We want to build a powered walking aid that people with weak or paralysed legs wear at home and outdoors, together with a pair of forearm crutches. We're a small firm and make each one to order for a named customer, about 60 a year. Our fitter still has to be able to reset it later. Wearers weigh up to 100 kg, with 390 to 470 mm from hip to knee, 340 to 420 mm from knee to ankle and 330 to 380 mm across the hips. They keep their own shoes on, up to 100 mm wide. It has to walk, sit down and help them up while they push on the crutches. That takes 100° of bend at hip and knee and 20° of hip behind upright, at 110°/s in the hip and 160°/s in the knee.

They sit in ordinary armchairs, so neither hip joint may be thicker than 85 mm. Aim for 19.5 kg with the crutches. Allow 1,000 N on a foot and 1,500 N on a crutch grip. If the power goes while someone is standing, the legs mustn't fold. The wearer must be able to start a step, or halt the machine, without letting go of a crutch.

Make it a 48 V system that never goes over 60 V, good for two hours of walking on a charge. It'll get caught in drizzle, so IP22. Parts and outside work should come to about €20,000 a set. I'd rather not sink money into tooling we'd never earn back. How you make it and who supplies it is up to you.

---

**1. What the legs ask of the joints**

For the hip I take the thigh held level with the shin hanging. With a 470 mm thigh, a 10 kg thigh and a 6 kg shank and foot, plus about 5.2 kg of machine taken at the knee, it needs 9.81 × (10 × 0.20 + 11.2 × 0.47) = 71 N m.

Rising from a chair sets the knee. About 101 kg sits above the knees, some 0.2 m behind them: 101 × 9.81 × 0.2 / 2 = 99 N m each, for a moment only. So the hip is sized on continuous torque and the knee on peak.

**2. A joint thin enough for an armchair**

Motor, reducer and bearing share one axis in a flat drum. A planetary train at about 5:1 a stage needs three stages. At 12 mm each that is 36 mm, where a flat strain wave set takes 17.5 mm, and the joint would grow from 73.5 to 92 mm. The strain wave set wins.

| | Hip | Knee |
|---|---|---|
| Ratio | 160 | 100 |
| Motor, 0.75 N m continuous | × 160 × 0.65 = 78 N m, held to the gear's 75 | × 100 × 0.70 = 52 N m |
| Gear peak | 123 N m | 110 N m |
| Speed | 130°/s | 180°/s |

One drive with two ratios serves all four joints. That makes 240 a year, alike but for frame, gear ratio and, once they have grown, the knee's brake and the parts round it, instead of two families of 120, and it serves the price.

Each output turns on one crossed roller bearing, 80 × 96 × 8. Suppose all 1,000 N ran down the frame, with the foot's middle 75.5 mm to one side of the hip bearing. The equivalent load is 1,000 + 2 × 75,500 / 87 = 2.7 kN, against 11.3 kN static.

**3. Legs that lock when the power goes**

A spring-applied 0.6 N m brake on each motor holds 96 N m at the hip and 60 N m at the knee. A brake on the output would have to hold the full joint torque and would not fit the drum. The stop button opens the motor supply and also a run line, without which gates and brakes lose their supply.

A hardened 6 mm pin in a groove limits each hip and knee, 2° past the controller's limit. At 123 N m the pin carries 123 / 0.053 = 2.3 kN. Rubber pads soften the touch.

**4. Lengths that a fitter can reset**

Links cut to each customer would be lighter, but could not be reset. Instead a 12 mm thick tongue slides in a channel: 40 mm wide at the thigh, 30 mm at the shank. Two M6 screws clamp it. An 8 mm shoulder screw stands in one of a row of seats 6 mm apart, so the leg's load does not hang on friction. At full length 64 mm of tongue stays in the channel.

The shank tongue is worst at a seat. 1,000 N on the ball of the foot, 125 mm ahead of the ankle, bends it fore and aft to 71 MPa. If the frame took all of that load, 64.5 mm to the side of the tongue's middle, 123 MPa would be added, and 4 MPa of direct load. The sum of 198 MPa is under half the yield of 7075-T6, so links, frames and forks are milled from that.

**5. An ankle without a motor**

A driven ankle would add about 0.76 kg of bought drive parts to each foot, before any housing, on a mass budget that is already tight. So the ankle is sprung.

- A spring behind the pivot lifts the toes. Foot square, it gives about 130 N × 14.5 mm = 1.9 N m, against 1.6 for footplate, shoe and foot.
- An M10 set screw stops the toes-up movement anywhere from square to 21°. At 21° its lever is shortest and it sees 1,000 × 125 / 14.9 = 8.4 kN, so it bears on a hardened pin.
- The foot tray is 112 mm wide and open at the toe, for longer shoes.

**6. Holding the wearer**

The thigh band passes behind the limb and the shin band in front, where a buckling knee pushes. Only liner and strap go round between the legs.

The hips' reaction goes into the trunk. At rated torque, 150 N m over 0.2 to 0.4 m puts 375 to 750 N in the waist belt. A 50 mm belt therefore ties wing to wing, and the padded closure only covers it.

Two rolled arms bolt to a rear beam with rows of holes. They widen the hips by up to 120 mm, and matching holes in corset and belt follow.

**7. Power, cables and command**

Thirteen lithium cells in series give 46.8 V, and 54.6 V when full. A fourteenth would reach 58.8 V and leave no room for braking energy. A chopper turns that energy into heat above 57.5 V, in a resistor under a finned sink in the case's roof. The pack holds 280 Wh.

One harness a leg, in two lengths that meet at the hip's drive board, carries power, CAN and the run line. It loops behind the hip, lies in a slack coil under the thigh cover, and runs in a groove of the slide to the knee. A thinner lead goes on to the foot sensors. Slits in the covers let cables be laid in with their plugs on.

Each crutch grip has a step button and a halt button, linked by radio. A cable down the crutch would tie the wearer to it. An 8 × 24 mm aluminium bar stiffens the nylon grip.

**8. How it is made, at 60 a year**

- Frames, links, forks, stirrups, rear beam: milled. Pocket corners are rounded for the cutter.
- Hubs, housings, sleeves, shafts: turned, then milled or drilled.
- Covers, case, wings, grips: printed in PA12. The eight drum and limb covers alone would need eight moulds, left and right, which the price rules out.
- Footplates, trays, bands, pelvic arms: laser cut, then bent or rolled where needed.
- Soft parts: cut flat, bonded and sewn.
- Bought: motors, gears, bearings, brakes, battery, computer module, connectors, buckles, ferrules.

**9. Order of assembly and service**

1. Build the rotor; fit bearing, brake and stator in the sleeve.
2. Put roller bearing, hub and flexspline in the frame. Mesh the circular spline in view, then screw its housing down.
3. Lower the motor in and fit the board.
4. Bond the stop pads, screw on the links, set and clamp the thigh slides.
5. Build the ankles, clamp them in the shank slides and add the feet.
6. Bolt on the pelvic arms and wings, lay each leg's harness, and fit covers and cuffs.
7. Join the legs by the rear beam; fit the case and plug the harnesses in. Add corset and belt. Assemble the crutches.

For service, a key passes through the drive board to the motor's three screws, and motor and board lift off together. Liners come off for washing.

**10. Check against the brief**

| Target | Verdict |
|---|---|
| Hip 100° and 20°, knee 100° | Met: 110° and 25°, 112°. In the last 4 to 6° of hip bend the thigh buckle presses on the padded closure |
| 110 and 160°/s | Met by rating at 48 V: 130 and 180°/s. The hip keeps 110°/s down to about 48 × 110 / 130 = 41 V and the knee 160°/s down to about 48 × 160 / 180 = 43 V, so a nearly empty battery is to be tested |
| Leg lengths | Met: 370 to 490 mm and 320 to 434 mm |
| Hips 330 to 380 mm | Met: 305 to 425 mm inside the corset, in steps of 40 mm with both arms moved alike |
| Hip joint 85 mm | Met: 73.5 mm |
| Shoes 100 mm wide | Met: 118 mm between the tabs, 113 mm between their rivet heads |
| 19.5 kg | Missed: estimated at 20.2 kg, before larger knee brakes, a larger brake resistor, the hand release and a metal buckle. Pelvic arms and rear beam must be thinned as far as peak hip torque allows; would you accept what stays above 19.5 kg? |
| Walking and sitting down | To be tested, with the motors' heat under closed covers: the hip needs 71 N m of its 75, a sum to be done again with the heavier knee |
| 100 kg wearer rising | To be tested: 99 N m needed against 110 peak with the weight 0.2 m behind the knees; further back, the crutches must take the rest |
| 1,000 N on a foot | To be tested: shank tongue and stirrup stay at about half of yield or less, but repeated load and the stop screw's seat are open |
| 1,500 N on a grip | Core at 98 MPa, against a yield of 276 for 6061-T6; the whole grip is to be tested |
| Legs lock without power | Met for standing on both legs, with the weight up to 2 × 60 / 991 = 0.12 m behind the knees; as drawn, the hips stand 0.03 m behind them. On one leg, in mid-step, the limit is under 60 / 991 = 0.06 m, and the brake needed there has still to be worked out. Part-way out of a chair the knee brakes can slip, so they must grow to at least 110 / 100 = 1.1 N m, which may need a deeper, heavier knee drum |
| Step and halt from the crutch | Both buttons are on the grip; the reach is to be tested with wearers' hands |
| 48 V, under 60 V | 48 V met. The 60 V limit is not yet met, and is to be tested once mended: the chopper acts at 57.5 V, but its 15 ohm resistor takes only 57.5² / 15 = 220 W. Sitting down at 160°/s, the knees alone can return 2 × 99 × 2.79 = 552 W before losses, so resistor, thermal fuse and 5 A plug must be resized for that and the hips' share |
| Two hours | To be tested: allows 140 W on average |
| IP22 | To be tested |
| €20,000 | Not costed; the shared drive and untooled covers serve it, but parts and outside work must be priced before release |

Weak spots that must go:
- The stop screw's tip beds in and must be set again after first use. A hardened pad, hollowed to fit the pin, has to spread its load.
- The brakes have no hand release, and someone left standing on paralysed legs would fall on opening the buckles to get out. A helper needs one drizzle-proof release for all four, which works without the battery, lets the legs fold slowly while held and locks them again when let go.
- With both hips at peak, the belt could see 246 / 0.2 = 1.2 kN, and its buckle breaks at 1.5 kN. A metal one must replace it, good for at least 2 × 1.2 = 2.4 kN. Which one, how the belt's ends hold on its bars and whether it fits under the closure have to be worked out.

The model below still lacks the stop screw's pad, the hand release, the metal buckle, the larger knee brakes, the larger brake resistor with its fuse and plug, and the thinner pelvic arms and rear beam. I hold back its release until they are made, parts and outside work are priced and you have answered on the weight.

design.py (build123d, millimetres) builds the pieces and their assembly, and ends with product, the parts list, where each made piece names the folder of its shop programs. Part 1 of 5:

FILE: design.py
"""Lower-limb walking exoskeleton with two forearm crutches.

Leg pieces are built in their joint's frame: z along the axis and away from the wearer,
y up the link, z = 0 on the outer face of the output link's disc. On the left leg +x is the rear.
"""
from functools import cache
from math import acos, atan2, cos, degrees, hypot, radians, sin, sqrt, tan

from build123d import *


# ---------------------------------------------------------------- stance
THIGH, SHANK, ANKLE_HEIGHT = 376, 320, 115
THIGH_SETTING, SHANK_SETTING = (-6, 114), (0, 114)  # travel of the length slides
HIP_X = 165
HIP_RANGE, KNEE_RANGE, TOES_DOWN = (-25, 110), (0, 112), 25
LEAN = {"left": (3, 19), "right": (4, 23)}  # thigh forward, shank backward
SIDES = {"left": 1, "right": -1}

# ---------------------------------------------------------------- screws
PITCH = {3: 0.5, 4: 0.7, 5: 0.8, 6: 1, 10: 1.5}
CORE = {3: 2.5, 4: 3.3, 5: 4.2, 6: 5, 10: 8.5}
CLEAR = {3: 3.4, 4: 4.5, 5: 5.5, 6: 6.6}
CAP_HEAD = {3: 5.5, 4: 7, 5: 8.5}
BUTTON_HEAD = {3: 5.7, 4: 7.6, 5: 9.5, 6: 10.5}
KEY_FLATS = {3: 2.5, 4: 3, 5: 4, 6: 5}
SINK = {3: 6.72, 6: 13.44}  # heads of ISO 10642
LEAD_IN = 0.5
FIT = 0.01  # play of a pilot, taken off the shaft
PIN_PRESS = 0.03  # pin seats are reamed this much under
# Screws in metal take medium thread locker, which also seals their holes

# ---------------------------------------------------------------- drive
HIP_D, KNEE_D, REBATE = 124, 116, 2.5  # the drums, and the step that takes their covers
BEYOND = 130  # cuts of this size run clear of a drum
BEARING_BORE, BEARING_OD, BEARING_W, BEARING_Z, LAND_D, SHOULDER_D = 80, 96, 8, 2.5, 83.5, 90.5  # sealed slim crossed roller bearing, and the shoulders that it asks for
BEARING_TOP = BEARING_Z + BEARING_W
FRAME_Z, REBATE_Z, TONGUE_TOP, FRAME_TOP = 0.5, 12, 18.5, 20.5
HOUSING_SCREWS = (103, 10, 18)  # circle, count, first angle
HOUSING_THREAD = 6
LINK_SCREWS, DOWEL_AT, DOWEL_D, DOWEL_L, DOWEL_Z, DOWEL_SLOT = (72, 10, 0), (0, -36), 4, 10, -4, 1  # the hub's pilot centres the link, so the one dowel stands in a radial slot
HUB_BOSS_D, HUB_BOSS_Z, HUB_FLOOR, HUB_TOP, HUB_BORE, HUB_RECESS_Z = 42, -5, 3, 12.5, 65, -2
RING_PINCH = 0.15  # hub and housing leave this gap, so that their screws pinch the bearing's rings, which may be 0.12 under width
HUB_END, FLANGE_Z, DOWEL_SEAT_D = RING_PINCH, FRAME_TOP + RING_PINCH, DOWEL_D - PIN_PRESS
STOP_R, STOP_PIN_D, STOP_PIN_L, STOP_PIN_Z, STOP_GROOVE_W, STOP_GROOVE_Z = 53, 6, 14, -5, 6.4, -5.5
STOP_SEAT_D = STOP_PIN_D - PIN_PRESS
RUN_OUT = 2  # the pin meets the metal of the groove's end this many degrees past the controller's limit: 155 MPa at peak torque
STOP_PAD_W, STOP_PAD_L, STOP_PAD_T, STOP_PAD_SQUEEZE, STOP_RECESS_W = 2.5, 7, 4, 1.4, 2.6  # the buffer gives way into a recess, and is never squeezed by more than a fifth
# flat strain wave set, size 25; the motor gives 0.75 N m and 3,500 rpm
GEARING = {"Hip": dict(ratio=160, rated=75, peak=123, speed=130),  # 78 N m at 65 %, held to the gear's mean and peak limits
           "Knee": dict(ratio=100, rated=52, peak=110, speed=180)}  # 52 N m at 70 %, and the gear's peak limit
SPLINE_OD, SPLINE_Z, SPLINE_TOP, TEETH_D = 85, 13, 20, 63.5
SPLINE_SCREWS, FLEX_SCREWS, HEAD_SEAT = (79, 12, 0), (30, 9, 20), (6, 3.2)  # the seat sinks an M3 cap screw
FLEX_BOSS_D, FLEX_BORE, FLEX_BOSS_TOP, WAVE_Z, WAVE_TOP, WAVE_HUB_D = 40, 20, 6.4, 13.7, 20.5, 17
CLAMP_D, CLAMP_Z, CLAMP_TOP = 39, -1.5, 8
END_BALL_BORE, END_BALL_OD, END_BALL_W, END_BALL_SPLIT, END_RELIEF = 10, 15, 4, 11.6, (13.5, 1)  # 6700-2RS, the rotor's floating bearing
END_BALL_Z, END_SEAT_D = CLAMP_TOP - END_BALL_W, END_BALL_OD - FIT  # the outer ring is pressed in, and the shaft slides in the inner
STEM_D, STEM_L, STEM_HOLE, MAGNET_D, MAGNET_T = 5, 56, 5.03, 4, 2
FLANGE_D, FLANGE_TOP, BODY_D, MOTOR_PILOT = 110, 24, 92, 70
SLEEVE_Z, WEB_Z, WEB_TOP, LIP_D = 25.5, 20.5, 26.5, 19
BALL_BORE, BALL_OD, BALL_W, BALL_SPLIT = 12, 21, 5, 14.9  # 6801-2RS, the rotor's fixed bearing: it stands between the sleeve's lip and the brake
BALL_Z = WEB_TOP - BALL_W
SHAFT_CLIP_D, SHAFT_CLIP_W, SHAFT_CLIP_T = 11.5, 1.3, 1  # DIN 471 12 x 1; the groove is 1.3 wide for 1.1
SHAFT_GROOVE_Z = WAVE_Z - SHAFT_CLIP_T - 0.1
SLEEVE_OD, SLEEVE_BORE, SLEEVE_TOP, SLEEVE_THREAD = 86, 67, 54, 7.5
FLUTE_D, FLUTE_MARGIN = 76, 14  # the sleeve's wall is this thin, to within this angle of its screws
MOTOR_SCREWS = (78, (15, 105, 255))  # uneven, so that the motor goes on one way only
STATOR_OD, STATOR_BORE, STATOR_Z, STACK, END_TURNS, ROTOR_BORE, AIR_GAP = 70, 51, 41, 10, 4, 40, 0.6
STATOR_SEAT = STATOR_OD + 0.05
CLOCK_PIN_D, CLOCK_PIN_L, CLOCK_SEAT_D, CLOCK_ANGLE, CLOCK_DEPTH = 2, 4, 1.98, 285, 1  # stands in the stator's groove, so that the motor's pins meet the board
# stock slim spring-applied brake 48 x 14 on the motor, 0.6 N m: without power it holds 60 N m at the knee and 96 at the hip
BRAKE_OD, BRAKE_H, BRAKE_BORE, BRAKE_MAGNET_H, BRAKE_PLATE_BORE, BRAKE_SEAT, BRAKE_SCREWS = 48, 14, 17, 9, 26, 7, (42, 3, 0)
DISC_D, DISC_Z, DISC_T, DISC_HUB_D, DISC_FLATS, DISC_PLAY = 35, 37.3, 1.8, 23, 19, 0.1
BRAKE_LEAD_D, BRAKE_ANGLE, BRAKE_LEAD_Z, BRAKE_HOLE_D, BRAKE_SOCKET_R = 2, 64, 31, 6, 49
GROMMET_L, GROMMET_COLLAR_D, GROMMET_COLLAR_T = 4.5, 7, 1
SHAFT_Z, SHAFT_STEP, SHAFT_TOP, SHAFT_BORE, COLLAR_D, SQUARE_Z, BELL_SEAT_D, PRESS_D, PRESS_FIT = 4, 9, 54, 6, 14, (36.5, 40), 16, 13, 0.06
KEY_W, KEY_L, KEY_Z, KEYWAY_DEPTH = 3, 6, 14.3, 1.8  # DIN 6885 3 x 3
BELL_Z, BELL_ROOF, BELL_TOP, BELL_BORE, BELL_RIM_D, BELL_RIM_Z = 41, 48, 55.5, 30.5, 43, 52.5
POLE_BORE, POLE_OD, POLE_Z, POLE_T = 31, 38, 54.2, 2  # 0.6 under its sensor
BOARD_T, DRIVE_BOARD_D, DRIVE_BOARD_Z, BOARD_SCREWS, BOARD_HOLE = 1.6, 107, 58, (79, 4, 45), 3.2
LEAD_R, PHASE_ANGLES, PHASE_HOLE, HALL_HOLE, HALL_PITCH, HALL_PINS = 30, (160, 180, 200), 2, 0.8, 2, 5
HARNESS_X, SOCKET_X, HARNESS_Y, FOOT_SOCKET_Y = 12, 9, 47, -47
HARNESS_D, LEAD_D, TAIL_T = 6, 3.8, 0.5
CORD_BUSHES = {HARNESS_D: (11.1, 10, 14.1, 6, 9, 2.3), LEAD_D: (8, 7.3, 11, 4.8, 7.2, 1.5)}  # strain relief: hole, flats, head, its height, tail, wall
# width, depth and height of each socket; no plug fits a socket of another circuit
CONNECTORS = {"Battery": (16, 8, 10), "Harness": (16, 6, 9), "Signal": (10, 4.5, 6), "Two-pin": (4.5, 3.5, 4.5), "Computer": (12.4, 5.8, 7), "Charger": (7.9, 8.5, 9.4), "Resistor": (11, 6, 9.9)}
SOCKET_HOLES = {"Battery": [(-3.6, 0, 4.5), (3.6, 0, 4.5)], "Harness": [(-5, 0, 2), (0, 0, 2), *[(x, y, 0.9) for x in (5, 3) for y in (1, -1)]], "Signal": [(x, 0, 0.75) for x in (-3, -1, 1, 3)],
                "Two-pin": [(-0.75, 0, 0.73), (0.75, 0, 0.73)], "Computer": [(x, 0, 0.95) for x in (-3.75, -1.25, 1.25, 3.75)], "Charger": [(-1.98, 0, 1.7), (1.98, 0, 1.7)],
                "Resistor": [(-1.5, 0, 1.02), (1.5, 0, 1.02), (-4.5, 1.96, 1.27), (4.5, 1.96, 1.27)]}
DRIVE_SOCKETS = [("Harness", SOCKET_X, HARNESS_Y), ("Harness", -SOCKET_X, HARNESS_Y), ("Signal", 0, FOOT_SOCKET_Y),
                 ("Two-pin", -BRAKE_SOCKET_R * cos(radians(BRAKE_ANGLE)), BRAKE_SOCKET_R * sin(radians(BRAKE_ANGLE)))]
PLUG_H, PIN_PLAY, PIN_L = 8, 0.2, 2.4

# ---------------------------------------------------------------- links
LINK_T, CHANNEL_FLOOR, CHANNEL_TOP, CHANNEL_WALL, CHANNEL_PLAY = 7, -2, 10, 8, 0.04
ARM_BLEND, CHANNEL_START, POCKET_R = 20, 76, 6.5
RISE_T, RISE_SPAN, RISE_R = 2.5, (45, 93), 10  # the link is thicker where its walls begin, and every step runs out in this radius
LINK_BORE_D, LINK_BORE_Z, LINK_CAP_D, LINK_CAP_T = 8, -3.5, 86, 1  # counterbores of the link screws, and the cap that lies flush over them
TONGUE_T = CHANNEL_TOP - CHANNEL_FLOOR
KNEE_X = HIP_X + CHANNEL_TOP - TONGUE_TOP
CLAMP_PITCH, CLAMP_FROM_END, CUFF_SCREW_PITCH, CUFF_THREAD, COVER_SCREW_Z = 40, 11, 54, 9, 3  # slide and cuff screws
NUT_PLATE, NUT_PLATE_HOLES = (16, 54, 6), [(0, k * CLAMP_PITCH / 2) for k in (-1, 0, 1)]
SLOT_W, INDEX_PITCH, INDEX_D, INDEX_SEAT_D = 6.3, 6, 8, 8.1  # the shoulder of an index screw stands in one of a row of seats along the slot
INDEX_L, INDEX_THREAD_L, INDEX_NECK, INDEX_HEAD = 16, 11, (4.6, 2.6), (13, 5.5)  # ISO 7379 8 x 16
FLOOR_T, FLOOR_LEDGE, FLOOR_POCKET_START, FLOOR_LAND = 2, 4, 104, 14  # the channel's floor is pocketed between two ledges
THIGH_LINK = dict(disc=HIP_D, length=304, tongue=40, travel=HIP_RANGE, cuff=200, cover_screws=(115, 275))
SHANK_LINK = dict(disc=KNEE_D, length=263, tongue=30, travel=KNEE_RANGE, cuff=140, cover_screws=(102, 232))
TONGUE_R = 3.5
KNEE_TONGUE, FORK_TONGUE, GROOVE_W, GROOVE_Z, GROOVE_START = 250, 235, HARNESS_D - 0.3, 11.5, 70  # the groove grips the harness, and ends outside the drum
NECK_W, NECK_H, NECK_TOP, NECK_BLEND, NECK_CORNER = 58, 142, 15.5, 3.5, 14
ARM_Z, ARM_SCREW_X, ARM_SCREW_Z, ARM_SEAT_Z = 110, 21, 20, 4.5  # the pelvic arm is let into the neck

# ---------------------------------------------------------------- covers
WALL, COVER_GAP = 2.3, 0.2
DRUM_TOP, HIP_EDGE, KNEE_EDGE, CAP_D, CAP_H = 63, 11, 6, 94, 1
PIN_RELIEF_D, PIN_RELIEF_W = 103, 54  # the cap's hollow runs on over the soldered pins of the drive board's sockets and capacitors
SEAM_W, SEAM_DEPTH, DRUM_SEAM, LIMB_SEAM_Z = 1.2, 0.6, 2, 9  # a drum's seam runs this far under its rounded edge
NECK_FACE, NECK_SLOPE, NECK_ROOT_Z, NECK_BEND_R, NECK_EDGE = 44, (48, 102), 60, 60, 10  # the neck's face falls from the drum between these heights
SKIRT_SCREW_Z, SKIRT_THREAD = 16, 4.4
HIP_SKIRT_ANGLES, KNEE_SKIRT_ANGLES = (225, 315), (45, 135, 225, 315)
NECK_CABLE_Z, NECK_EXIT_Y, LOOP_Y, LOOP_Z, KNEE_LEAD_ANGLE, KNEE_LEAD_Z = 22.5, 94, 92, 17, -8, 36  # cable ways
LIMB_WALL, LIMB_SEAT = 2.5, 2.3
KNEE_SEAL, KNEE_SEAL_Y, KNEE_SEAL_GRIP, KNEE_ENTRY_Z = (50, 22, 1.5), 57.5, 0.2, 27  # a flashing shuts the top of the knee drum round tongue and harness
FOOT_LEAD_AT, LEAD_GROMMET = (26.5, -250, 15.5), (6, 4, 9, 1.5)  # where the foot lead leaves the shank cover; hole, bore, flange and wall of its grommet
THIGH_COVER = dict(rows=((66, 72), (130, 72), (230, 66), (310, 64)), face=28, edge=13)  # down the link, width
SHANK_COVER = dict(rows=((62, 58), (120, 58), (220, 55), (295, 55)), face=28, edge=9)

# ---------------------------------------------------------------- ankle and foot
CHEEK_R, CHEEK_FACE, CHEEK_EDGE, FORK_TOP, FORK_FACE, ROOF = 22, 33, 1.5, 55, 24, 11
FORK_W = 2 * CHEEK_R
STIRRUP_Z, STIRRUP_T, UPRIGHT_T, UPRIGHT_W, UPRIGHT_SPAN, FORK_PLAY = 5, 20, 8, 38, (19, 82), 0.1  # only its head, between the cheeks, and its foot are thick
PIN_D, PIN_HEAD_D, PIN_HEAD_H, PIN_END = 12, 15, 1.5, -5
BUSH_OD, BUSH_L, BUSH_FLANGE_D, BUSH_FLANGE = 14, 9, 20, 1
PIN_SEAT_D, PIN_GROOVE_Z = PIN_HEAD_D + 0.5, CHANNEL_FLOOR - SHAFT_CLIP_W + 0.2  # the groove is 1.3 wide for 1.1
# A double-action orthotic joint: two hardened pins lie in the stirrup's shoulders, the front one under a stop screw and the rear one under a sprung plunger.
EYE_R, SHOULDER_Y, HEAD_X, HEAD_Y, HEAD_TAPER = 10.5, 1.5, (-22, 26), -6, 30
FRONT_PIN_X, REAR_PIN_X, THRUST_D, THRUST_SEAT_D = -16, 14.5, 8, 8.03
BASE_X, BASE_H, BASE_BLEND, WEB_RISE = (-80, UPRIGHT_W / 2), 8, 30, 22  # the foot reaches toward the ball of the wearer's
PLUNGER_X, PLUNGER_BORE, BORE_FLOOR, BORE_VENT = 13, 16, 51.6, 8
PLUNGER_D, PLUNGER_L, PLUNGER_NOSE, CUP_D, CUP_Z = PLUNGER_BORE - 0.1, 26, (4, 10.5, 0.3), 14.25, 12
SPRING_D, SPRING_WIRE, SPRING_COILS, SPRING_FITTED, SPRING_FREE = 14, 2, 10, 41, 50  # toe lift: 1.9 N m with the foot square, against 1.6 of footplate, shoe and foot
STOP_SCREW_X, STOP_SCREW_L, STOP_THREAD = -15, 20, 21  # the toes-up stop sets from square to 21 degrees, by a key from above with the cover off
FOOT_X, FOOT_W, TOE_Y, HEEL_Y, TOE_R, HEEL_R = 96, 112, -198, 62, 44, 20  # the toe end is open, for longer shoes
SOLE_T, PLATE_T, TRAY_T, TRAY_R, INSOLE_T = 5, 8, 2, 3, 3
PLATE_SLOT_W, PLATE_SLOTS = 20, [(-39, (-162, -72)), (-39, (-44, 42)), (-13, (-181, -92)), (-13, (-24, 45)), (13, (-181, -116)), (13, (-4, 43)), (39, (-162, -132)), (39, (14, 34))]
ARCH_Y, ARCH_R, SOLE_ARCH, TRAY_ARCH = -58, 10, ((-25, 22), (52, 122)), (54, 44)  # lightening windows under the arch: x and length at each side; width and length
STIRRUP_END = SOLE_T + PLATE_T - ANKLE_HEIGHT
STIRRUP_X, STIRRUP_SCREWS, STIRRUP_THREAD = KNEE_X + STIRRUP_Z + STIRRUP_T / 2 - FOOT_X, (-36, -21, -6, 9), 12
TAB_W, TAB_H, TAB_RIVET_Z, TAB_RIVETS, INSTEP_Y, TOE_STRAP_Y, TAB_CORNER = 50, 30, 20, (-14, 14), -68, -128, 6
FOOT_STRAP_T, PULL_TAB, PULL_TAB_R = 3, 20, 18  # padded loop fabric, as wide as the tabs
EAR_X, EAR_Y, HEEL_TAB_W, HEEL_TAB_H = STIRRUP_X + STIRRUP_T / 2 + 1, (-135, BASE_X[0] - 4), 44, 40
SENSOR_D, SENSOR_T, SENSOR_Y = 25, 0.5, (25, -125)
BOX_AT, BOX_FLANGE, BOX_D, BOX_H, BOX_WALL, BOX_DUCT, BOX_SCREWS = (STIRRUP_X, 47), (27, 28, 5), 18, 18, 2, (7, 3), [(-12, -9.5), (-12, 9.5)]  # takes the foot lead's plug
FOOT_PLUG_Z, FOOT_PLUG_L, FOOT_SOCKET_TAIL = 1.5, 43, 10  # M8 connector, IEC 61076-2-104
RIVET_D, RIVET_HOLE = 4, 4.2

# ---------------------------------------------------------------- cuffs and webbing
NARROW, WIDE, BELT_W, WEBBING_T, HOOK_R, HOOK_TAIL = 25, 38, 50, 1.5, 3.15, 10
EYE_L, EYE_ANGLE, EYE_LAP, PLY = 5, 60, 38, WEBBING_T + 0.2  # a loaded strap ends in a closed eye, its two plies box-stitched
BUCKLES = {NARROW: (31, 8, 49, 31, 3.5, 3.2, 1.4, 6), WIDE: (43.5, 8.5, 63, 41, 4, 4, 1.5, 7.5), BELT_W: (57, 10, 78, 51, 4.6, 5, 1.8, 9)}  # W, H, L, socket, slot, bar, wall, ring
CUFF_H, CUFF_T, CUFF_CORNER, LINER_WING, TAIL_TURN = 90, 5, 12, 60, 80  # the band is open between the legs: only liner and strap go round there
LINER_H, LINER_HOLE, CLOTH_T, SPACER_W, SPACER_T = 94, 9, 1, 14, 2  # a liner is foam with a cloth face
CUFF_SLOT_W, CUFF_SLOT_PITCH, CUFF_RIM = 17, 26, 10  # slots in the band's free end
# radius: from the limb's middle to the band at the link, and to the strap between the legs; the strap's tail lets out 60 more girth
THIGH_CUFF = dict(radius=73, bend=50, reach=55, liner=6, link=THIGH_LINK, corner=42, facing=1, slots=3)
SHANK_CUFF = dict(radius=53, bend=40, reach=24, liner=6, link=SHANK_LINK, corner=26, facing=-1, slots=0)

# ---------------------------------------------------------------- pelvis
ARM_T, ARM_H, ARM_FRONT, ARM_BEND_Y, ARM_R, ARM_END = 12, 62, -10.5, 31, 102, 5
ARM_X = HIP_X + ARM_SEAT_Z - ARM_T / 2
BEAM_Y = ARM_BEND_Y + ARM_R - ARM_T / 2
BEAM_W, BEAM_H, BEAM_T, BEAM_WINDOW = 252, 86, 20, (100, 22, 62)
BEAM_HOLES, BEAM_SETTING, BEAM_ROW = (15, 35, 55, 75, 95, 115), (15, 55), 22
BEAM_CHANNEL, BEAM_LIP_Z, BACK_SCREW_X, CASE_SCREW_X = ARM_H + 0.6, 37, 40, 118
ARM_SEAT_Y = ARM_Z - BEAM_CHANNEL / 2
CORSET_T, CORSET_FRONT_R, CORSET_SIDE_Y, CORSET_GAP = 5, 106, -26, 2
# The corset is a shell cloth, foam and a lining: depth under its face, and thickness. Quilting and edge binding are left off
CORSET_LAYERS = {"Corset": (0, CLOTH_T), "Corset foam": (CLOTH_T, CORSET_T - 2 * CLOTH_T), "Corset lining": (CORSET_T - CLOTH_T, CLOTH_T)}
CORSET_X = ARM_X - (ARM_T + CORSET_T) / 2
CORSET_REAR_R = ARM_R - (ARM_T + CORSET_T) / 2
# along the corset from its front opening: lower and upper edge, from the middle of the pelvic arms
CORSET_EDGE = ((0, -104, 86), (14, -115, 98), (40, -120, 105), (100, -107, 93), (150, -80, 82), (222, -45, 74), (285, -45, 76), (410, -79, 92), (488, -85, 96))
CLOSURE_W, CLOSURE_H, CLOSURE_R, CLOSURE_Z, CLOSURE_GAP, CLOSURE_TURN = 102, (164, 116), (26, 44), -8, 6, 16  # each half: height and corner radius at the middle and at the side
CLOSURE_T, CLOSURE_EDGE, STAY, STAY_X, STAY_TILT = 9, 15, (7, 112, 1), 34, 3
CLOSURE_TAPE, CLOSURE_TAPE_Z, FOAM_REACH = (25, 25, 3), 39, 4  # a pad's foam reaches this far into its rounded edge
BELT_END, BELT_TAIL_ANGLE, HOOK_TAPE, CORSET_TONGUE = 14, (10, 32), (20, 50, 1.5), (310, 110, 1.5)  # a buckled belt under the closure ties wing to wing
HANGER_ANGLE, HANGER_TOP, HANGER_L = 62, -82, 45
LEG_STRAP_DROP, LEG_STRAP_R, LEG_STRAP_L, LEG_STRAP_TAIL = 6, 30, 158, 75  # from each hanger's buckle under the crotch; the spare end lies back round this many degrees
SEAT_STRAP_W, SEAT_STRAP_T, SEAT_STRAP_R, SEAT_STRAP_FRONT = 90, 3, 60, 5
WING_T, WING_H, WING_ROOT, WING_SPAN, WING_TIP_R, WING_POST_ANGLE, WING_POST_Z = 6, 90, (-11, -33), 54, 27, 39, 17
POST_D, POST_L, POST_HEAD, POST_HOLE = 5, 12, (9.5, 1.5), 5.3  # binding posts
WING_WINDOW = ((-41, 21), (26, 0))
BACK_PLATE, SPINE_SLOT, BACK_PAD_T, BACK_PAD_EDGE, BACK_SLEEVE_D = (132, 128, 2), ((-28, 28), 40), 11, 10, 10

# ---------------------------------------------------------------- rear case
CASE_W, CASE_H, CASE_R, CASE_WALL, TRAY_D, LID_D, LID_EDGE, CASE_FLANGE_T = 220, 226, 25, 3, 58, 13, 10, 5
GASKET_T, LID_GAP, DRAIN_D = 1.5, 1, 3  # the gasket is squeezed by a third
LID_SCREWS, LID_HOLE = [(x, y) for x in (-100, 100) for y in (-75, 86)], (4, 7)  # wide holes and counterbores take up the scatter of two printed pieces
BATTERY, BATTERY_Y, BATTERY_Z, BATTERY_PLAY = (176, 72, 56), -69, 7, 1
BATTERY_PAD, PAD_SQUEEZE, BATTERY_TAPE = (130, 56, 3), 1, (20, 1.5)  # the foam is squeezed by a third
MAIN_BOARD, MAIN_BOARD_AT, POST_Z = (94, 126), (-45, 38), 9
MAIN_HOLES = [(x, y) for x in (-42, 42) for y in (-58, 58)] + [(11.5, -3), (-42, -34)]  # the last two carry the contactors
MAIN_SOCKETS = {"battery": ("Battery", -22, -55), "left": ("Harness", -35, 2), "right": ("Harness", -35, -16), "computer": ("Computer", 34, -43), "stop": ("Signal", -5, 23),
                "power": ("Two-pin", 31, 23), "charge": ("Charger", 39, -12), "resistor": ("Resistor", 38, 1)}
COMPUTER, COMPUTER_AT = (80, 100), (50, 29)
COMPUTER_HOLES = [(x, y) for x in (-35, 35) for y in (-45, 45)]
RESISTOR, RESISTOR_BASE, RESISTOR_LUG, RESISTOR_HOLES = (50, 16, 16), (29, 2.5), 10, [(-19.85, -10.7), (19.85, 10.7)]  # 50 W aluminium housing
# the resistor hangs under a heat sink that shuts a window in the case's roof, 130 above the battery
HEAT_SINK, HEAT_SINK_AT, FINS, ROOF_WINDOW, HEAT_SINK_SCREWS = (84, 4, 50), (43, CASE_H / 2, 30), (9, 8, 1.5, 22), (72, 32), (38, 20.5)  # fins: count, pitch, thickness, height
CUT_OUT, CUT_OUT_X, CUT_OUT_LUG = (12, 5, 4.5), -11, 0.5  # the thermal fuse lies under one of the resistor's screws
PANEL_Z, STOP_X, POWER_X, OUTLET_Y, OUTLET_Z, CHARGE_Y = 44, -50, -14, 22, 51, -4
BUTTON_D, CHARGE_D, PILOT = 16, 12, {2.2: 1.7, 2.9: 2.2}
PANEL_SEAL_W, PANEL_SEAL_T, PANEL_SEAL_GAP = 2, 1, 0.8  # flat seals under the buttons and the socket of the case, squeezed by a fifth
VENTS, HOOD_H, HOOD_WALL = (7, 11, 44, 3), 5, 1.5  # count, pitch, length, width; each has a hood that opens downward

# ---------------------------------------------------------------- crutches; s is the length along the bow from the floor
BOW_R, TUBE_WALL = 1500, 1.5  # one radius, so that the tubes telescope
UPPER_TUBE, LOWER_TUBE = (28, 40, 10), (24, 36, 8)  # across, fore and aft, corner radius
LOWER_S, UPPER_S, NECK_S = (65, 600), (430, 862), (810, 890)
PIN_S, HOLE_PITCH, HOLES_BELOW, HOLES_ABOVE, LOCK_D, LOCK_HOLE, NECK_RIVET_S = 465, 25, 12, 3, 6, 6.2, 835  # it sets from 75 longer to 200 shorter, where the lower tube meets the neck
COLLAR_H, COLLAR_WALL, FOOT_TOP, FERRULE_D, FERRULE_H, FERRULE_BORE, FERRULE_FLOOR = 24, 1.8, 125, 44, 42, 22, 12
PEG_FLANGE, PEG_SPIGOT, PEG_BORE = 4, (20.4, 25), 14  # an aluminium peg carries the load from the tube to the ferrule
GRIP_ROWS = ((0, 23, 34), (15, 22, 32), (40, 22, 31), (75, 27, 38), (115, 24, 32), (170, 20, 27), (200, 19, 26), (220, 18, 24))
HANDLE_Z, HANDLE_L, HANDLE_D, STALK_TOP, HEAD_D, HEAD_L = 75, 100, 32, 285, 44, 50
HEAD_LAP, HEAD_MOUTH, HEAD_WALL = 40, HANDLE_D + 0.2, 3  # the long spigot carries a hand on the knob; the screws only keep the head on
HEAD_FLARE, TURRET_D, TURRET_Y, TURRET_Z, TURRET_WALL, HALT_D = (18, 28), 19, 29, 33, 2, 12  # the head runs on flush with the handle: 99 for the palm; the thumb reaches the button on top
HANDLE_ROWS = ((0, 18, 50), (28, 28, 38), (HANDLE_L - HEAD_LAP, 38, 38.2))  # forward, width, height
ARM_CUFF_R, ARM_CUFF_T, ARM_CUFF_Z, ARM_CUFF_SPAN, ARM_CUFF_TIP, ARM_CUFF_RIM, ARM_CUFF_SPINE = 55, 5, 262, (190, 298), (34, 32), 17, 24  # the tip: how far it reaches past the arm's middle, and its radius
GRIP_CORE, GRIP_CORE_Z = (8, 24), (-76, 94)  # a bar that carries the handle's moment into the neck
REMOTE_D, REMOTE_Z, REMOTE_HOLE, REMOTE_SCREWS, REMOTE_LEADS = 32, 5, 2.4, [(-9.4, 9.8), (9.4, 9.8)], [(-2.8, 13.2), (2.8, 13.2)]
CRUTCH_POSE = {"left": (402, -358, 18, 8, -4), "right": (-246, -210, 19, 8, -2)}  # tip x and y, turn, lean forward, lean sideways

UP = (Align.CENTER, Align.CENTER, Align.MIN)
DOWN = (Align.CENTER, Align.CENTER, Align.MAX)


# ================================================================ features
def polar(r, angle):
    return r * cos(radians(angle)), r * sin(radians(angle))


def circle_of(d, count, first=0):
    """Points on a bolt circle; count may be a list of angles."""
    angles = [first + 360 * k / count for k in range(count)] if isinstance(count, int) else count
    return [polar(d / 2, a) for a in angles]


def half_section(*points):
    """A sketch for revolve from (diameter, z) corners."""
    with BuildSketch(Plane.XZ) as section:
        with BuildLine():
            Polyline(*[(d / 2, z) for d, z in points], close=True)
        make_face()
    return section.sketch


def post(d, z0, z1, points=((0, 0),), mode=Mode.ADD):
    with Locations(*[(x, y, z0) for x, y in points]):
        Cylinder(d / 2, z1 - z0, align=UP, mode=mode)


def bore(d, z0, z1, points=((0, 0),)):
    post(d, z0, z1, points, Mode.SUBTRACT)


def block(x0, x1, y0, y1, z0, z1, mode=Mode.ADD):
    with Locations((x0, y0, z0)):
        Box(x1 - x0, y1 - y0, z1 - z0, align=Align.MIN, mode=mode)


def facing(at, way):
    """A place whose z points the given way."""
    return Plane(origin=at, z_dir=way).location


def holes(places, *steps):
    """Stepped holes that run down -z from each place; a step is (diameter, depth)."""
    with Locations(*places):
        for d, depth in steps:
            Cylinder(d / 2, depth, align=DOWN, mode=Mode.SUBTRACT)


def blind(places, d, depth, drill, drilled):
    """A tapped or reamed hole, with the drilled hole and its point below."""
    holes(places, (d, depth), (drill, drilled))
    with Locations(*[p * Pos(0, 0, -drilled) for p in places]):
        Cone(0, drill / 2, 0.3 * drill, align=DOWN, mode=Mode.SUBTRACT)


def tapped(places, d, depth):
    blind(places, d, depth, CORE[d], depth + 3 * PITCH[d])


def countersunk(places, depth, d=6):
    holes(places, (CLEAR[d], depth))
    with Locations(*places):
        Cone(CLEAR[d] / 2, SINK[d] / 2, (SINK[d] - CLEAR[d]) / 2, align=DOWN, mode=Mode.SUBTRACT)


def on_top(points, z):
    return [Pos(x, y, z) for x, y in points]


def from_below(points, z):
    return [Pos(x, y, z) * Rot(180, 0, 0) for x, y in points]


def radial(angles, r, z):
    return [Rot(0, 0, a) * Pos(r, 0, z) * Rot(0, 90, 0) for a in angles]


def rim(part, d, z):
    return [e for e in part.edges().filter_by(GeomType.CIRCLE) if abs(e.radius - d / 2) < 1e-3 and abs(e.arc_center.Z - z) < 1e-3]


def corners(sketch, test):
    return [v for v in sketch.vertices() if test(v)]


def mirrored(shape):
    with BuildPart() as other:
        add(shape)
        mirror(about=Plane.YZ, mode=Mode.REPLACE)
    return other.part


def cord_place(at, out, slit):
    """The seat of a strain relief bush: z points out of the wall, and x along the slit."""
    return Plane(origin=at, z_dir=out, x_dir=slit).location


def cord_way(place, d):
    """The bush's hole and a slit to the rim, so that the cable is laid in with its plugs on."""
    hole, flats, head, height, *_ = CORD_BUSHES[d]
    with BuildSketch(Plane(place).offset(-4)) as cut:
        Circle(hole / 2)
        Rectangle(hole, flats, mode=Mode.INTERSECT)
        Rectangle(30, d + 0.4, align=(Align.MIN, Align.CENTER))
    extrude(cut.sketch, amount=12, dir=Plane(place).z_dir, mode=Mode.SUBTRACT)
    holes([place * Pos(0, 0, height)], (head + 1, height))


# A track is the middle line of a rolled strip: a start, a heading, then straights (a length) and bends (radius, angle to the left).
def step_length(step):
    return step[0] * abs(radians(step[1])) if isinstance(step, tuple) else step


def track_length(track):
    return sum(map(step_length, track[2]))


def on_track(track, s):
    """The place at length s: x along the track, y to its left."""
    (x, y), heading, steps = track
    place = Location((x, y, 0), (0, 0, heading))
    for k, step in enumerate(steps):
        run = s if k == len(steps) - 1 else min(s, step_length(step))
        if isinstance(step, tuple):
            r = step[0] if step[1] > 0 else -step[0]
            place = place * Pos(0, r) * Rot(0, 0, degrees(run / r)) * Pos(0, -r)
        else:
            place = place * Pos(run, 0)
        s -= run
    return place


def strip_plan(track, t):
    """The strip seen along its bends."""
    edge_point = lambda s, side: tuple((on_track(track, s) * Pos(0, side * t / 2)).position)[:2]
    with BuildSketch() as plan:
        with BuildLine():
            s = 0
            for step in track[2]:
                run = step_length(step)
                for side in (-1, 1):
                    if isinstance(step, tuple):
                        ThreePointArc(edge_point(s, side), edge_point(s + run / 2, side), edge_point(s + run, side))
                    else:
                        Line(edge_point(s, side), edge_point(s + run, side))
                s += run
            for end in (0, s):
                Line(edge_point(end, -1), edge_point(end, 1))
        make_face()
    return plan.sketch


def through_strip(track, t, spots):
    """Places on the right-hand face of a strip, for holes at (s, z)."""
    return [on_track(track, s) * Pos(0, -t / 2, z) * Rot(90, 0, 0) for s, z in spots]


def strip(track, t, width, rivets=()):
    with BuildPart() as band:
        extrude(strip_plan(track, t), amount=width / 2, both=True)
        if rivets:
            holes(through_strip(track, t, rivets), (RIVET_HOLE, t))
    return band.part


# ================================================================ drive
def make_output_hub():
    seat = BEARING_BORE - FIT
    with BuildPart() as hub:
        revolve(half_section((0, HUB_BOSS_Z), (HUB_BOSS_D, HUB_BOSS_Z), (HUB_BOSS_D, HUB_END), (seat, HUB_END), (seat, BEARING_TOP), (LAND_D, BEARING_TOP), (LAND_D, HUB_TOP), (HUB_BORE, HUB_TOP),
                             (HUB_BORE, HUB_FLOOR), (FLEX_BORE, HUB_FLOOR), (FLEX_BORE, HUB_RECESS_Z), (0, HUB_RECESS_Z)), Axis.Z)
        chamfer(rim(hub, HUB_BOSS_D, HUB_BOSS_Z) + rim(hub, seat, HUB_END) + rim(hub, HUB_BORE, HUB_TOP) + rim(hub, FLEX_BORE, HUB_FLOOR), LEAD_IN)
        bore(5, HUB_BOSS_Z, HUB_FLOOR, circle_of(*FLEX_SCREWS))
        bore(4, HUB_END, HUB_TOP, circle_of(*LINK_SCREWS))
        bore(DOWEL_SEAT_D, HUB_END, HUB_TOP, [DOWEL_AT])
    return hub.part


def make_flexspline_clamp():
    """It also seats the bearing at the end of the rotor's shaft."""
    pilot, relief, floor = FLEX_BORE - FIT, END_RELIEF[0], END_BALL_Z - END_RELIEF[1]
    with BuildPart() as clamp:
        revolve(half_section((STEM_HOLE, CLAMP_Z), (pilot, CLAMP_Z), (pilot, FLEX_BOSS_TOP), (CLAMP_D, FLEX_BOSS_TOP), (CLAMP_D, CLAMP_TOP), (END_SEAT_D, CLAMP_TOP), (END_SEAT_D, END_BALL_Z),
                             (relief, END_BALL_Z), (relief, floor), (STEM_HOLE, floor)), Axis.Z)
        chamfer(rim(clamp, pilot, CLAMP_Z) + rim(clamp, END_SEAT_D, CLAMP_TOP), LEAD_IN)
        bore(CLEAR[5], FLEX_BOSS_TOP, CLAMP_TOP, circle_of(*FLEX_SCREWS))
    return clamp.part


def make_encoder_stem():
    with BuildPart() as stem:
        post(STEM_D, HUB_RECESS_Z, HUB_RECESS_Z + STEM_L)
        chamfer(stem.edges().filter_by(GeomType.CIRCLE), LEAD_IN)
    return stem.part


def make_gear_housing():
    """An open ring, so that the two splines are meshed in view before the wave generator goes in."""
    spigot = BEARING_OD - FIT
    with BuildPart() as housing:
        revolve(half_section((SHOULDER_D, BEARING_TOP), (spigot, BEARING_TOP), (spigot, FLANGE_Z), (FLANGE_D, FLANGE_Z), (FLANGE_D, FLANGE_TOP), (BODY_D, FLANGE_TOP), (BODY_D, SLEEVE_Z),
                             (MOTOR_PILOT, SLEEVE_Z), (MOTOR_PILOT, SPLINE_TOP), (SPLINE_OD, SPLINE_TOP), (SPLINE_OD, SPLINE_Z), (SHOULDER_D, BEARING_TOP + 1)), Axis.Z)
        chamfer(rim(housing, spigot, BEARING_TOP) + rim(housing, MOTOR_PILOT, SLEEVE_Z), LEAD_IN)
        holes(on_top(circle_of(*SPLINE_SCREWS), SLEEVE_Z), HEAD_SEAT, (CLEAR[3], SLEEVE_Z - SPLINE_TOP))
        bore(3, SPLINE_TOP, SLEEVE_Z, circle_of(*MOTOR_SCREWS))
        bore(CLEAR[3], FRAME_TOP, FLANGE_TOP, circle_of(*HOUSING_SCREWS))
    return housing.part


def sleeve_ports():
    """In the sleeve's wall: the seat of the stator's pin, and the hole for the brake's lead."""
    return radial([CLOCK_ANGLE], FLUTE_D / 2, STATOR_Z + STACK / 2), radial([BRAKE_ANGLE], FLUTE_D / 2, BRAKE_LEAD_Z)


def sleeve_flutes():
    _, count, first = BOARD_SCREWS
    screws = sorted([*MOTOR_SCREWS[1], *(first + 360 * k / count for k in range(count))])
    with BuildSketch() as flutes:
        for start, end in zip(screws, [*screws[1:], screws[0] + 360]):
            SlotArc(CenterArc((0, 0), FLUTE_D / 2 + POCKET_R, start + FLUTE_MARGIN, end - start - 2 * FLUTE_MARGIN), 2 * POCKET_R)
    return flutes.sketch


def make_stator_sleeve():
    """It carries the stator, and on its floor the brake and the rotor's fixed bearing."""
    pilot, (pin, lead) = MOTOR_PILOT - FIT, sleeve_ports()
    with BuildPart() as sleeve:
        revolve(half_section((LIP_D, WEB_Z), (pilot, WEB_Z), (pilot, SLEEVE_Z), (SLEEVE_OD, SLEEVE_Z), (SLEEVE_OD, SLEEVE_TOP), (STATOR_SEAT, SLEEVE_TOP), (STATOR_SEAT, STATOR_Z),
                             (SLEEVE_BORE, STATOR_Z), (SLEEVE_BORE, WEB_TOP), (BALL_OD, WEB_TOP), (BALL_OD, BALL_Z), (LIP_D, BALL_Z)), Axis.Z)
        chamfer(rim(sleeve, STATOR_SEAT, SLEEVE_TOP) + rim(sleeve, pilot, WEB_Z) + rim(sleeve, BALL_OD, WEB_TOP), LEAD_IN)
        extrude(Pos(0, 0, SLEEVE_Z) * sleeve_flutes(), amount=SLEEVE_TOP - SLEEVE_Z, dir=(0, 0, 1), mode=Mode.SUBTRACT)
        holes(on_top(circle_of(*MOTOR_SCREWS), SLEEVE_TOP), HEAD_SEAT, (CLEAR[3], SLEEVE_TOP - SLEEVE_Z))
        tapped(on_top(circle_of(*BOARD_SCREWS), SLEEVE_TOP), 3, SLEEVE_THREAD)
        bore(3, WEB_Z, WEB_TOP, circle_of(*BRAKE_SCREWS))
        holes(pin, (CLOCK_SEAT_D, STACK))
        holes(lead, (BRAKE_HOLE_D, STACK))
    return sleeve.part


def keyway():
    """DIN 6885"""
    with BuildSketch(Plane.XZ.offset(-BALL_BORE / 2)) as outline:
        with Locations((0, KEY_Z + KEY_L / 2)):
            SlotOverall(KEY_L, KEY_W, rotation=90)
    return outline.sketch


def disc_hub(play=0):
    """A square on the shaft drives the brake's disc."""
    with BuildSketch() as hub:
        Circle((DISC_HUB_D + play) / 2)
        Rectangle(DISC_FLATS + play, DISC_FLATS + play, mode=Mode.INTERSECT)
    return hub.sketch


def make_rotor_shaft():
    press, low, high = PRESS_D + PRESS_FIT, SHAFT_GROOVE_Z, SHAFT_GROOVE_Z + SHAFT_CLIP_W
    with BuildPart() as shaft:
        revolve(half_section((SHAFT_BORE, SHAFT_Z), (END_BALL_BORE, SHAFT_Z), (END_BALL_BORE, SHAFT_STEP), (BALL_BORE, SHAFT_STEP), (BALL_BORE, low), (SHAFT_CLIP_D, low), (SHAFT_CLIP_D, high),
                             (BALL_BORE, high), (BALL_BORE, WEB_TOP), (COLLAR_D, WEB_TOP), (COLLAR_D, SQUARE_Z[0]), (DISC_HUB_D, SQUARE_Z[0]), (DISC_HUB_D, SQUARE_Z[1]), (BELL_SEAT_D, SQUARE_Z[1]),
                             (BELL_SEAT_D, BELL_ROOF), (press, BELL_ROOF), (press, SHAFT_TOP), (SHAFT_BORE, SHAFT_TOP)), Axis.Z)
        chamfer(rim(shaft, END_BALL_BORE, SHAFT_Z) + rim(shaft, BALL_BORE, SHAFT_STEP) + rim(shaft, DISC_HUB_D, SQUARE_Z[0]) + rim(shaft, press, SHAFT_TOP), LEAD_IN)
        extrude(disc_hub(), amount=SHAFT_TOP, mode=Mode.INTERSECT)
        extrude(keyway(), amount=KEYWAY_DEPTH, mode=Mode.SUBTRACT)
    return shaft.part


def make_rotor_bell():
    seat, pilot = ROTOR_BORE - 0.03, POLE_BORE - 0.05
    with BuildPart() as bell:
        revolve(half_section((PRESS_D, BELL_Z), (seat, BELL_Z), (seat, BELL_RIM_Z), (BELL_RIM_D, BELL_RIM_Z), (BELL_RIM_D, POLE_Z), (pilot, POLE_Z), (pilot, BELL_TOP), (PRESS_D, BELL_TOP)), Axis.Z)
        bore(BELL_BORE, BELL_Z, BELL_ROOF)
        chamfer(rim(bell, seat, BELL_Z) + rim(bell, PRESS_D, BELL_ROOF), LEAD_IN)
    return bell.part


def hexagon(flats, z0, z1, mode=Mode.ADD):
    with BuildSketch(Plane.XY.offset(z0)) as section:
        RegularPolygon(flats / 2, 6, major_radius=False)
    extrude(section.sketch, amount=z1 - z0, mode=mode)


def motor_leads():
    """Where the three phase leads and the Hall sensor pins rise into the board."""
    return [polar(LEAD_R, a) for a in PHASE_ANGLES], [(LEAD_R, HALL_PITCH * (k - HALL_PINS // 2)) for k in range(HALL_PINS)]


def socket_holes(sockets):
    for kind, x, y in sockets:
        for dx, dy, d in SOCKET_HOLES[kind]:
            bore(d, 0, BOARD_T, [(x + dx, y + dy)])


def key_holes():
    """Through these a key reaches the motor's screws, and the motor lifts off with its board."""
    return [(-x, y) for x, y in circle_of(*MOTOR_SCREWS)]


def make_drive_board():
    """Fitted face down, so its x runs against the drive's."""
    phases, halls = ([(-x, y) for x, y in points] for points in motor_leads())
    with BuildPart() as board:
        post(DRIVE_BOARD_D, 0, BOARD_T)
        bore(BOARD_HOLE, 0, BOARD_T, circle_of(*BOARD_SCREWS) + key_holes())
        bore(PHASE_HOLE, 0, BOARD_T, phases)
        bore(HALL_HOLE, 0, BOARD_T, halls)
        socket_holes(DRIVE_SOCKETS)
    return board.part


# ================================================================ frames and links
def bearing_ring(d, stops, skirt_angles):
    """Cuts what every frame has round its axis: seats, housing threads, stop pin holes and cover threads."""
    bore(SHOULDER_D, FRAME_Z, BEARING_Z)
    bore(BEARING_OD, BEARING_Z, FRAME_TOP)
    with Locations((0, 0, FRAME_TOP)):
        Cone(BEARING_OD / 2, BEARING_OD / 2 + LEAD_IN, LEAD_IN, align=DOWN, mode=Mode.SUBTRACT)
    tapped(on_top(circle_of(*HOUSING_SCREWS), FRAME_TOP), 3, HOUSING_THREAD)
    depth = STOP_PIN_Z + STOP_PIN_L - FRAME_Z
    blind(from_below(stop_holes(stops), FRAME_Z), STOP_SEAT_D, depth, STOP_PIN_D - 0.2, depth + 0.7)
    tapped(radial(skirt_angles, d / 2 - REBATE, SKIRT_SCREW_Z), 3, SKIRT_THREAD)


def stop_holes(travel):
    """One hole for the left leg and one for the right, at the middle of the joint's travel."""
    return [polar(STOP_R, 90 + side * sum(travel) / 2) for side in (-1, 1)]


def neck_plan(inset):
    with BuildSketch() as outline:
        Rectangle(NECK_W - 2 * inset, NECK_H - inset, align=(Align.CENTER, Align.MIN))
        fillet(corners(outline, lambda v: v.Y > 1), NECK_CORNER - inset)
    return outline.sketch


def keyhole(inset):
    """The hip's outline: the drum and its neck."""
    with BuildSketch() as outline:
        Circle(HIP_D / 2 - inset)
        add(neck_plan(inset))
        fillet(corners(outline, lambda v: 10 < v.Y < HIP_D / 2), NECK_BLEND + inset)
    return outline.sketch


def arm_screws(columns=(-1, 0, 1)):
    return [(k * ARM_SCREW_X, ARM_Z + z) for k in columns for z in (-ARM_SCREW_Z, ARM_SCREW_Z)]


def make_hip_frame():
    with BuildPart() as frame:
        extrude(Pos(0, 0, FRAME_Z) * keyhole(0), amount=REBATE_Z - FRAME_Z)
        extrude(Pos(0, 0, REBATE_Z) * keyhole(REBATE), amount=NECK_TOP - REBATE_Z)
        post(HIP_D - 2 * REBATE, NECK_TOP, FRAME_TOP)
        block(-NECK_W, NECK_W, ARM_SEAT_Y, NECK_H, FRAME_Z, ARM_SEAT_Z, Mode.SUBTRACT)
        bearing_ring(HIP_D, HIP_RANGE, HIP_SKIRT_ANGLES)
        bore(6, FRAME_Z, NECK_TOP, arm_screws())
        bore(3, FRAME_Z, NECK_TOP, [(0, ARM_Z)])
    return frame.part

def clamp_screws(link):
    """How far down the link the two screws of its slide stand."""
    return link["length"] - CLAMP_FROM_END - CLAMP_PITCH, link["length"] - CLAMP_FROM_END


def slot(ends, width, x=0):
    with BuildSketch() as outline:
        with Locations((x, sum(ends) / 2)):
            SlotCenterToCenter(ends[1] - ends[0], width, rotation=90)
    return outline.sketch


def index_screw(link):
    """How far down the link it stands: midway between the clamp screws."""
    return sum(clamp_screws(link)) / 2


def slide_slot(link, length, setting):
    """The slot in a tongue, with its row of seats; its ends stop the clamp screws at both ends of the setting."""
    (upper, lower), play = clamp_screws(link), (SLOT_W - 6) / 2
    with BuildSketch() as outline:
        add(slot((length + setting[0] - lower + play, length + setting[1] - upper - play), SLOT_W))
        with Locations(*[(0, length + step - index_screw(link)) for step in range(setting[0], setting[1] + 1, INDEX_PITCH)]):
            Circle(INDEX_SEAT_D / 2)
    return outline.sketch


def harness_grooves():
    """One for the left leg and one for the right: the harness lies in the front one."""
    return [slot((GROOVE_START + GROOVE_W / 2, KNEE_TONGUE + GROOVE_W), GROOVE_W, x) for x in (-HARNESS_X, HARNESS_X)]


def make_knee_frame():
    width, under, rebate = THIGH_LINK["tongue"], TONGUE_TOP - TONGUE_T, KNEE_D - 2 * REBATE
    with BuildPart() as frame:
        for d, top in ((rebate, FRAME_TOP), (KNEE_D, REBATE_Z)):
            with BuildSketch(Plane.XY.offset(under)) as plan:
                Circle(d / 2)
                Rectangle(width, KNEE_TONGUE, align=(Align.CENTER, Align.MIN))
                fillet(corners(plan, lambda v: v.Y > 10), TONGUE_R)
            extrude(amount=top - under)
        post(KNEE_D, FRAME_Z, under)
        add(ring(2 * THIGH, rebate, TONGUE_TOP, FRAME_TOP), mode=Mode.SUBTRACT)
        bearing_ring(KNEE_D, KNEE_RANGE, KNEE_SKIRT_ANGLES)
        extrude(Pos(0, 0, under) * slide_slot(THIGH_LINK, THIGH, THIGH_SETTING), amount=TONGUE_T, mode=Mode.SUBTRACT)
        for groove in harness_grooves():
            extrude(Pos(0, 0, GROOVE_Z) * groove, amount=FRAME_TOP - GROOVE_Z, mode=Mode.SUBTRACT)
    return frame.part


def link_half(link):
    return link["tongue"] / 2 + CHANNEL_WALL


def cuff_screws(link):
    x = link_half(link) - CHANNEL_WALL / 2
    return [(side * x, -link["cuff"] + up * CUFF_SCREW_PITCH / 2) for side in (-1, 1) for up in (-1, 1)]


def cover_screws(link, x):
    return [facing((side * x, -y, COVER_SCREW_Z), (side, 0, 0)) for side in (-1, 1) for y in link["cover_screws"]]


def stop_ends(travel):
    """Where the pin's centre stands when it meets each end of its groove; y points on into the end."""
    return [Rot(0, 0, k * ((travel[1] - travel[0]) / 2 + RUN_OUT)) * Pos(0, STOP_R) * Rot(0, 0, k * 90) for k in (-1, 1)]


def stop_groove(link):
    """The stop pin runs in this groove."""
    low, high = link["travel"]
    half = (high - low) / 2 + RUN_OUT - degrees((STOP_GROOVE_W - STOP_PIN_D) / 2 / STOP_R)
    with BuildSketch() as groove:
        SlotArc(CenterArc((0, 0), STOP_R, 90 - half, 2 * half), STOP_GROOVE_W)
    return groove.sketch


PAD_NOSE = STOP_PIN_D / 2 - STOP_PAD_SQUEEZE


def pad_recesses(link):
    return [end * slot((0, PAD_NOSE + STOP_PAD_L - STOP_RECESS_W / 2), STOP_RECESS_W) for end in stop_ends(link["travel"])]


def make_stop_pad():
    """90 Shore A."""
    with BuildPart() as pad:
        with BuildSketch():
            add(slot((0, STOP_PAD_L - STOP_PAD_W / 2), STOP_PAD_W))
            split(bisect_by=Plane.XZ, keep=Keep.BOTTOM)
        extrude(amount=STOP_PAD_T, dir=(0, 0, 1))
    return pad.part


def floor_pocket(link):
    with BuildSketch() as pocket:
        with Locations((0, -FLOOR_POCKET_START)):
            RectangleRounded(link["tongue"] - 2 * FLOOR_LEDGE, clamp_screws(link)[0] - FLOOR_LAND - FLOOR_POCKET_START, POCKET_R, align=(Align.CENTER, Align.MAX))
    return pocket.sketch


def run_out(toe, z, along, up):
    """What is taken away beyond the face at z, from toe on along y; it ends in a radius."""
    reach = 2 * THIGH
    with BuildPart() as room:
        with BuildSketch(Plane.YZ):
            with Locations((along * (reach / 2 - RISE_R) - toe, z + up * 2 * RISE_R)):
                RectangleRounded(reach, 4 * RISE_R, RISE_R)
        extrude(amount=BEYOND, both=True)
    return room.part


def dowel_slot():
    x, y = DOWEL_AT
    return slot((y - DOWEL_SLOT / 2, y + DOWEL_SLOT / 2), DOWEL_D + 2 * FIT, x)


def output_link(link):
    """A disc on the drive's hub, and a channel for the next link's tongue."""
    half, length = link_half(link), link["length"]
    with BuildPart() as part:
        with BuildSketch(Plane.XY.offset(-LINK_T - RISE_T)) as plan:
            Circle(link["disc"] / 2)
            Rectangle(2 * half, length, align=(Align.CENTER, Align.MAX))
            fillet(corners(plan, lambda v: -BEYOND < v.Y < -10), ARM_BLEND)
        extrude(amount=RISE_T + LINK_T + CHANNEL_TOP)
        add([run_out(link["disc"] / 2, 0, 1, 1), run_out(RISE_SPAN[0], -LINK_T, 1, -1), run_out(RISE_SPAN[1], -LINK_T, -1, -1)], mode=Mode.SUBTRACT)
        with BuildSketch(Plane.XY.offset(CHANNEL_FLOOR)):
            with Locations((0, -CHANNEL_START)):
                RectangleRounded(link["tongue"] + 2 * CHANNEL_PLAY, length, POCKET_R, align=(Align.CENTER, Align.MAX))
        extrude(amount=TONGUE_T, mode=Mode.SUBTRACT)
        add(ring(LAND_D, BEARING_BORE, 0, BEARING_Z))  # takes the hub's pilot, and clamps the bearing's inner ring
        for hollow in (stop_groove(link), *pad_recesses(link)):
            extrude(hollow, amount=-STOP_GROOVE_Z, dir=(0, 0, -1), mode=Mode.SUBTRACT)
        extrude(Pos(0, 0, FLOOR_T - LINK_T) * floor_pocket(link), amount=LINK_T, mode=Mode.SUBTRACT)
        holes(from_below([(0, 0)], -LINK_T), (LINK_CAP_D + 2 * COVER_GAP, LINK_CAP_T), (HUB_BOSS_D + 2, LINK_T))
        holes(from_below(circle_of(*LINK_SCREWS), -LINK_T), (LINK_BORE_D, LINK_T + LINK_BORE_Z), (CLEAR[4], LINK_T))
        extrude(dowel_slot(), amount=LINK_T, dir=(0, 0, -1), mode=Mode.SUBTRACT)
        countersunk(from_below([(0, -y) for y in clamp_screws(link)], -LINK_T), LINK_T + CHANNEL_FLOOR)
        bore(INDEX_D, -LINK_T, CHANNEL_FLOOR, [(0, -index_screw(link))])
        tapped(from_below(cuff_screws(link), -LINK_T), 4, CUFF_THREAD)
        holes(cover_screws(link, half), (3, CHANNEL_WALL))
    return part.part


def make_thigh_link():
    return output_link(THIGH_LINK)


def make_shank_link():
    return output_link(SHANK_LINK)


def make_link_cap():
    with BuildPart() as cap:
        post(LINK_CAP_D, 0, LINK_CAP_T)
    return cap.part


def make_nut_plate():
    with BuildPart() as plate:
        with BuildSketch():
            RectangleRounded(*NUT_PLATE[:2], 5)
        extrude(amount=NUT_PLATE[2])
        bore(6, 0, NUT_PLATE[2], NUT_PLATE_HOLES)
    return plate.part


# ================================================================ covers
def drum_form(d, edge, inset):
    """A drum's outside with its raised cap and its seam, or with an inset the room inside it."""
    with BuildPart() as drum:
        post(d - 2 * inset, REBATE_Z, DRUM_TOP - inset)
        fillet(drum.edges().group_by(Axis.Z)[-1], edge - inset)
        with Locations((0, 0, DRUM_TOP - inset)):
            Cone(CAP_D / 2 + CAP_H - inset, CAP_D / 2 - inset, CAP_H, align=UP)
        if inset:
            with BuildSketch(Plane.XY.offset(DRUM_TOP - inset)):
                Circle(PIN_RELIEF_D / 2)
                Rectangle(PIN_RELIEF_W, d, mode=Mode.INTERSECT)
            extrude(amount=CAP_H, both=True)
        else:
            seam = DRUM_TOP - edge - DRUM_SEAM
            add(ring(d, d - 2 * SEAM_DEPTH, seam - SEAM_W / 2, seam + SEAM_W / 2), mode=Mode.SUBTRACT)
    return drum.part


def neck_form(inset):
    """The hip's neck leaves the drum under its rounded edge, and grows thinner toward the top."""
    (start, end), face = NECK_SLOPE, NECK_FACE - inset
    with BuildPart() as neck:
        extrude(Pos(0, 0, REBATE_Z) * neck_plan(inset), amount=DRUM_TOP)
        with BuildSketch(Plane.YZ) as side:
            Polygon((start, 0), (2 * NECK_H, 0), (2 * NECK_H, face), (end, face), (start, NECK_ROOT_Z - inset), align=None)
            fillet(corners(side, lambda v: abs(v.X - end) < 0.01), NECK_BEND_R + inset)
        extrude(amount=NECK_W, both=True, mode=Mode.INTERSECT)
        walls = [f for f in neck.faces() if abs(f.normal_at().Z) < 1e-3 and f.center().Y > start + 1]
        fillet([e for e in neck.edges() if e.bounding_box().min.Z > face - 1 and any(e in f.edges() for f in walls)], NECK_EDGE - inset)
    return neck.part


def rim_slit(place, width, depth):
    """A round-ended slit through a wall, from this place along its x to the rim."""
    with BuildSketch(Plane(place)) as cut:
        with Locations((DRUM_TOP / 2, 0)):
            SlotCenterToCenter(DRUM_TOP, width)
    extrude(cut.sketch, amount=depth, both=True, mode=Mode.SUBTRACT)


def drum_drain(d):
    """At the bottom of the drum."""
    holes(radial([270], d / 2, FLANGE_TOP + DRAIN_D), (DRAIN_D, 2 * WALL))


NECK_BOSS_D, NECK_SEAT = 11, 4


def hip_cords(side=1):
    """Where the harness comes in at the top of the neck, and where it leaves for the thigh."""
    return [cord_place((-side * HARNESS_X, NECK_H, NECK_CABLE_Z), (0, 1, 0), (0, 0, -1)), cord_place((side * NECK_W / 2, NECK_EXIT_Y, NECK_CABLE_Z), (side, 0, 0), (0, 0, -1))]


def knee_cord(side=1):
    x, y = polar(KNEE_D / 2 - WALL + CORD_BUSHES[LEAD_D][-1], KNEE_LEAD_ANGLE)
    return cord_place((side * x, y, KNEE_LEAD_Z), (side * x, y, 0), (0, 0, -1))


def limb_cord(link, d, side=1):
    return cord_place((side * (link_half(link) + 0.7 + CORD_BUSHES[d][-1]), -LOOP_Y, LOOP_Z), (side, 0, 0), (0, 0, -1))
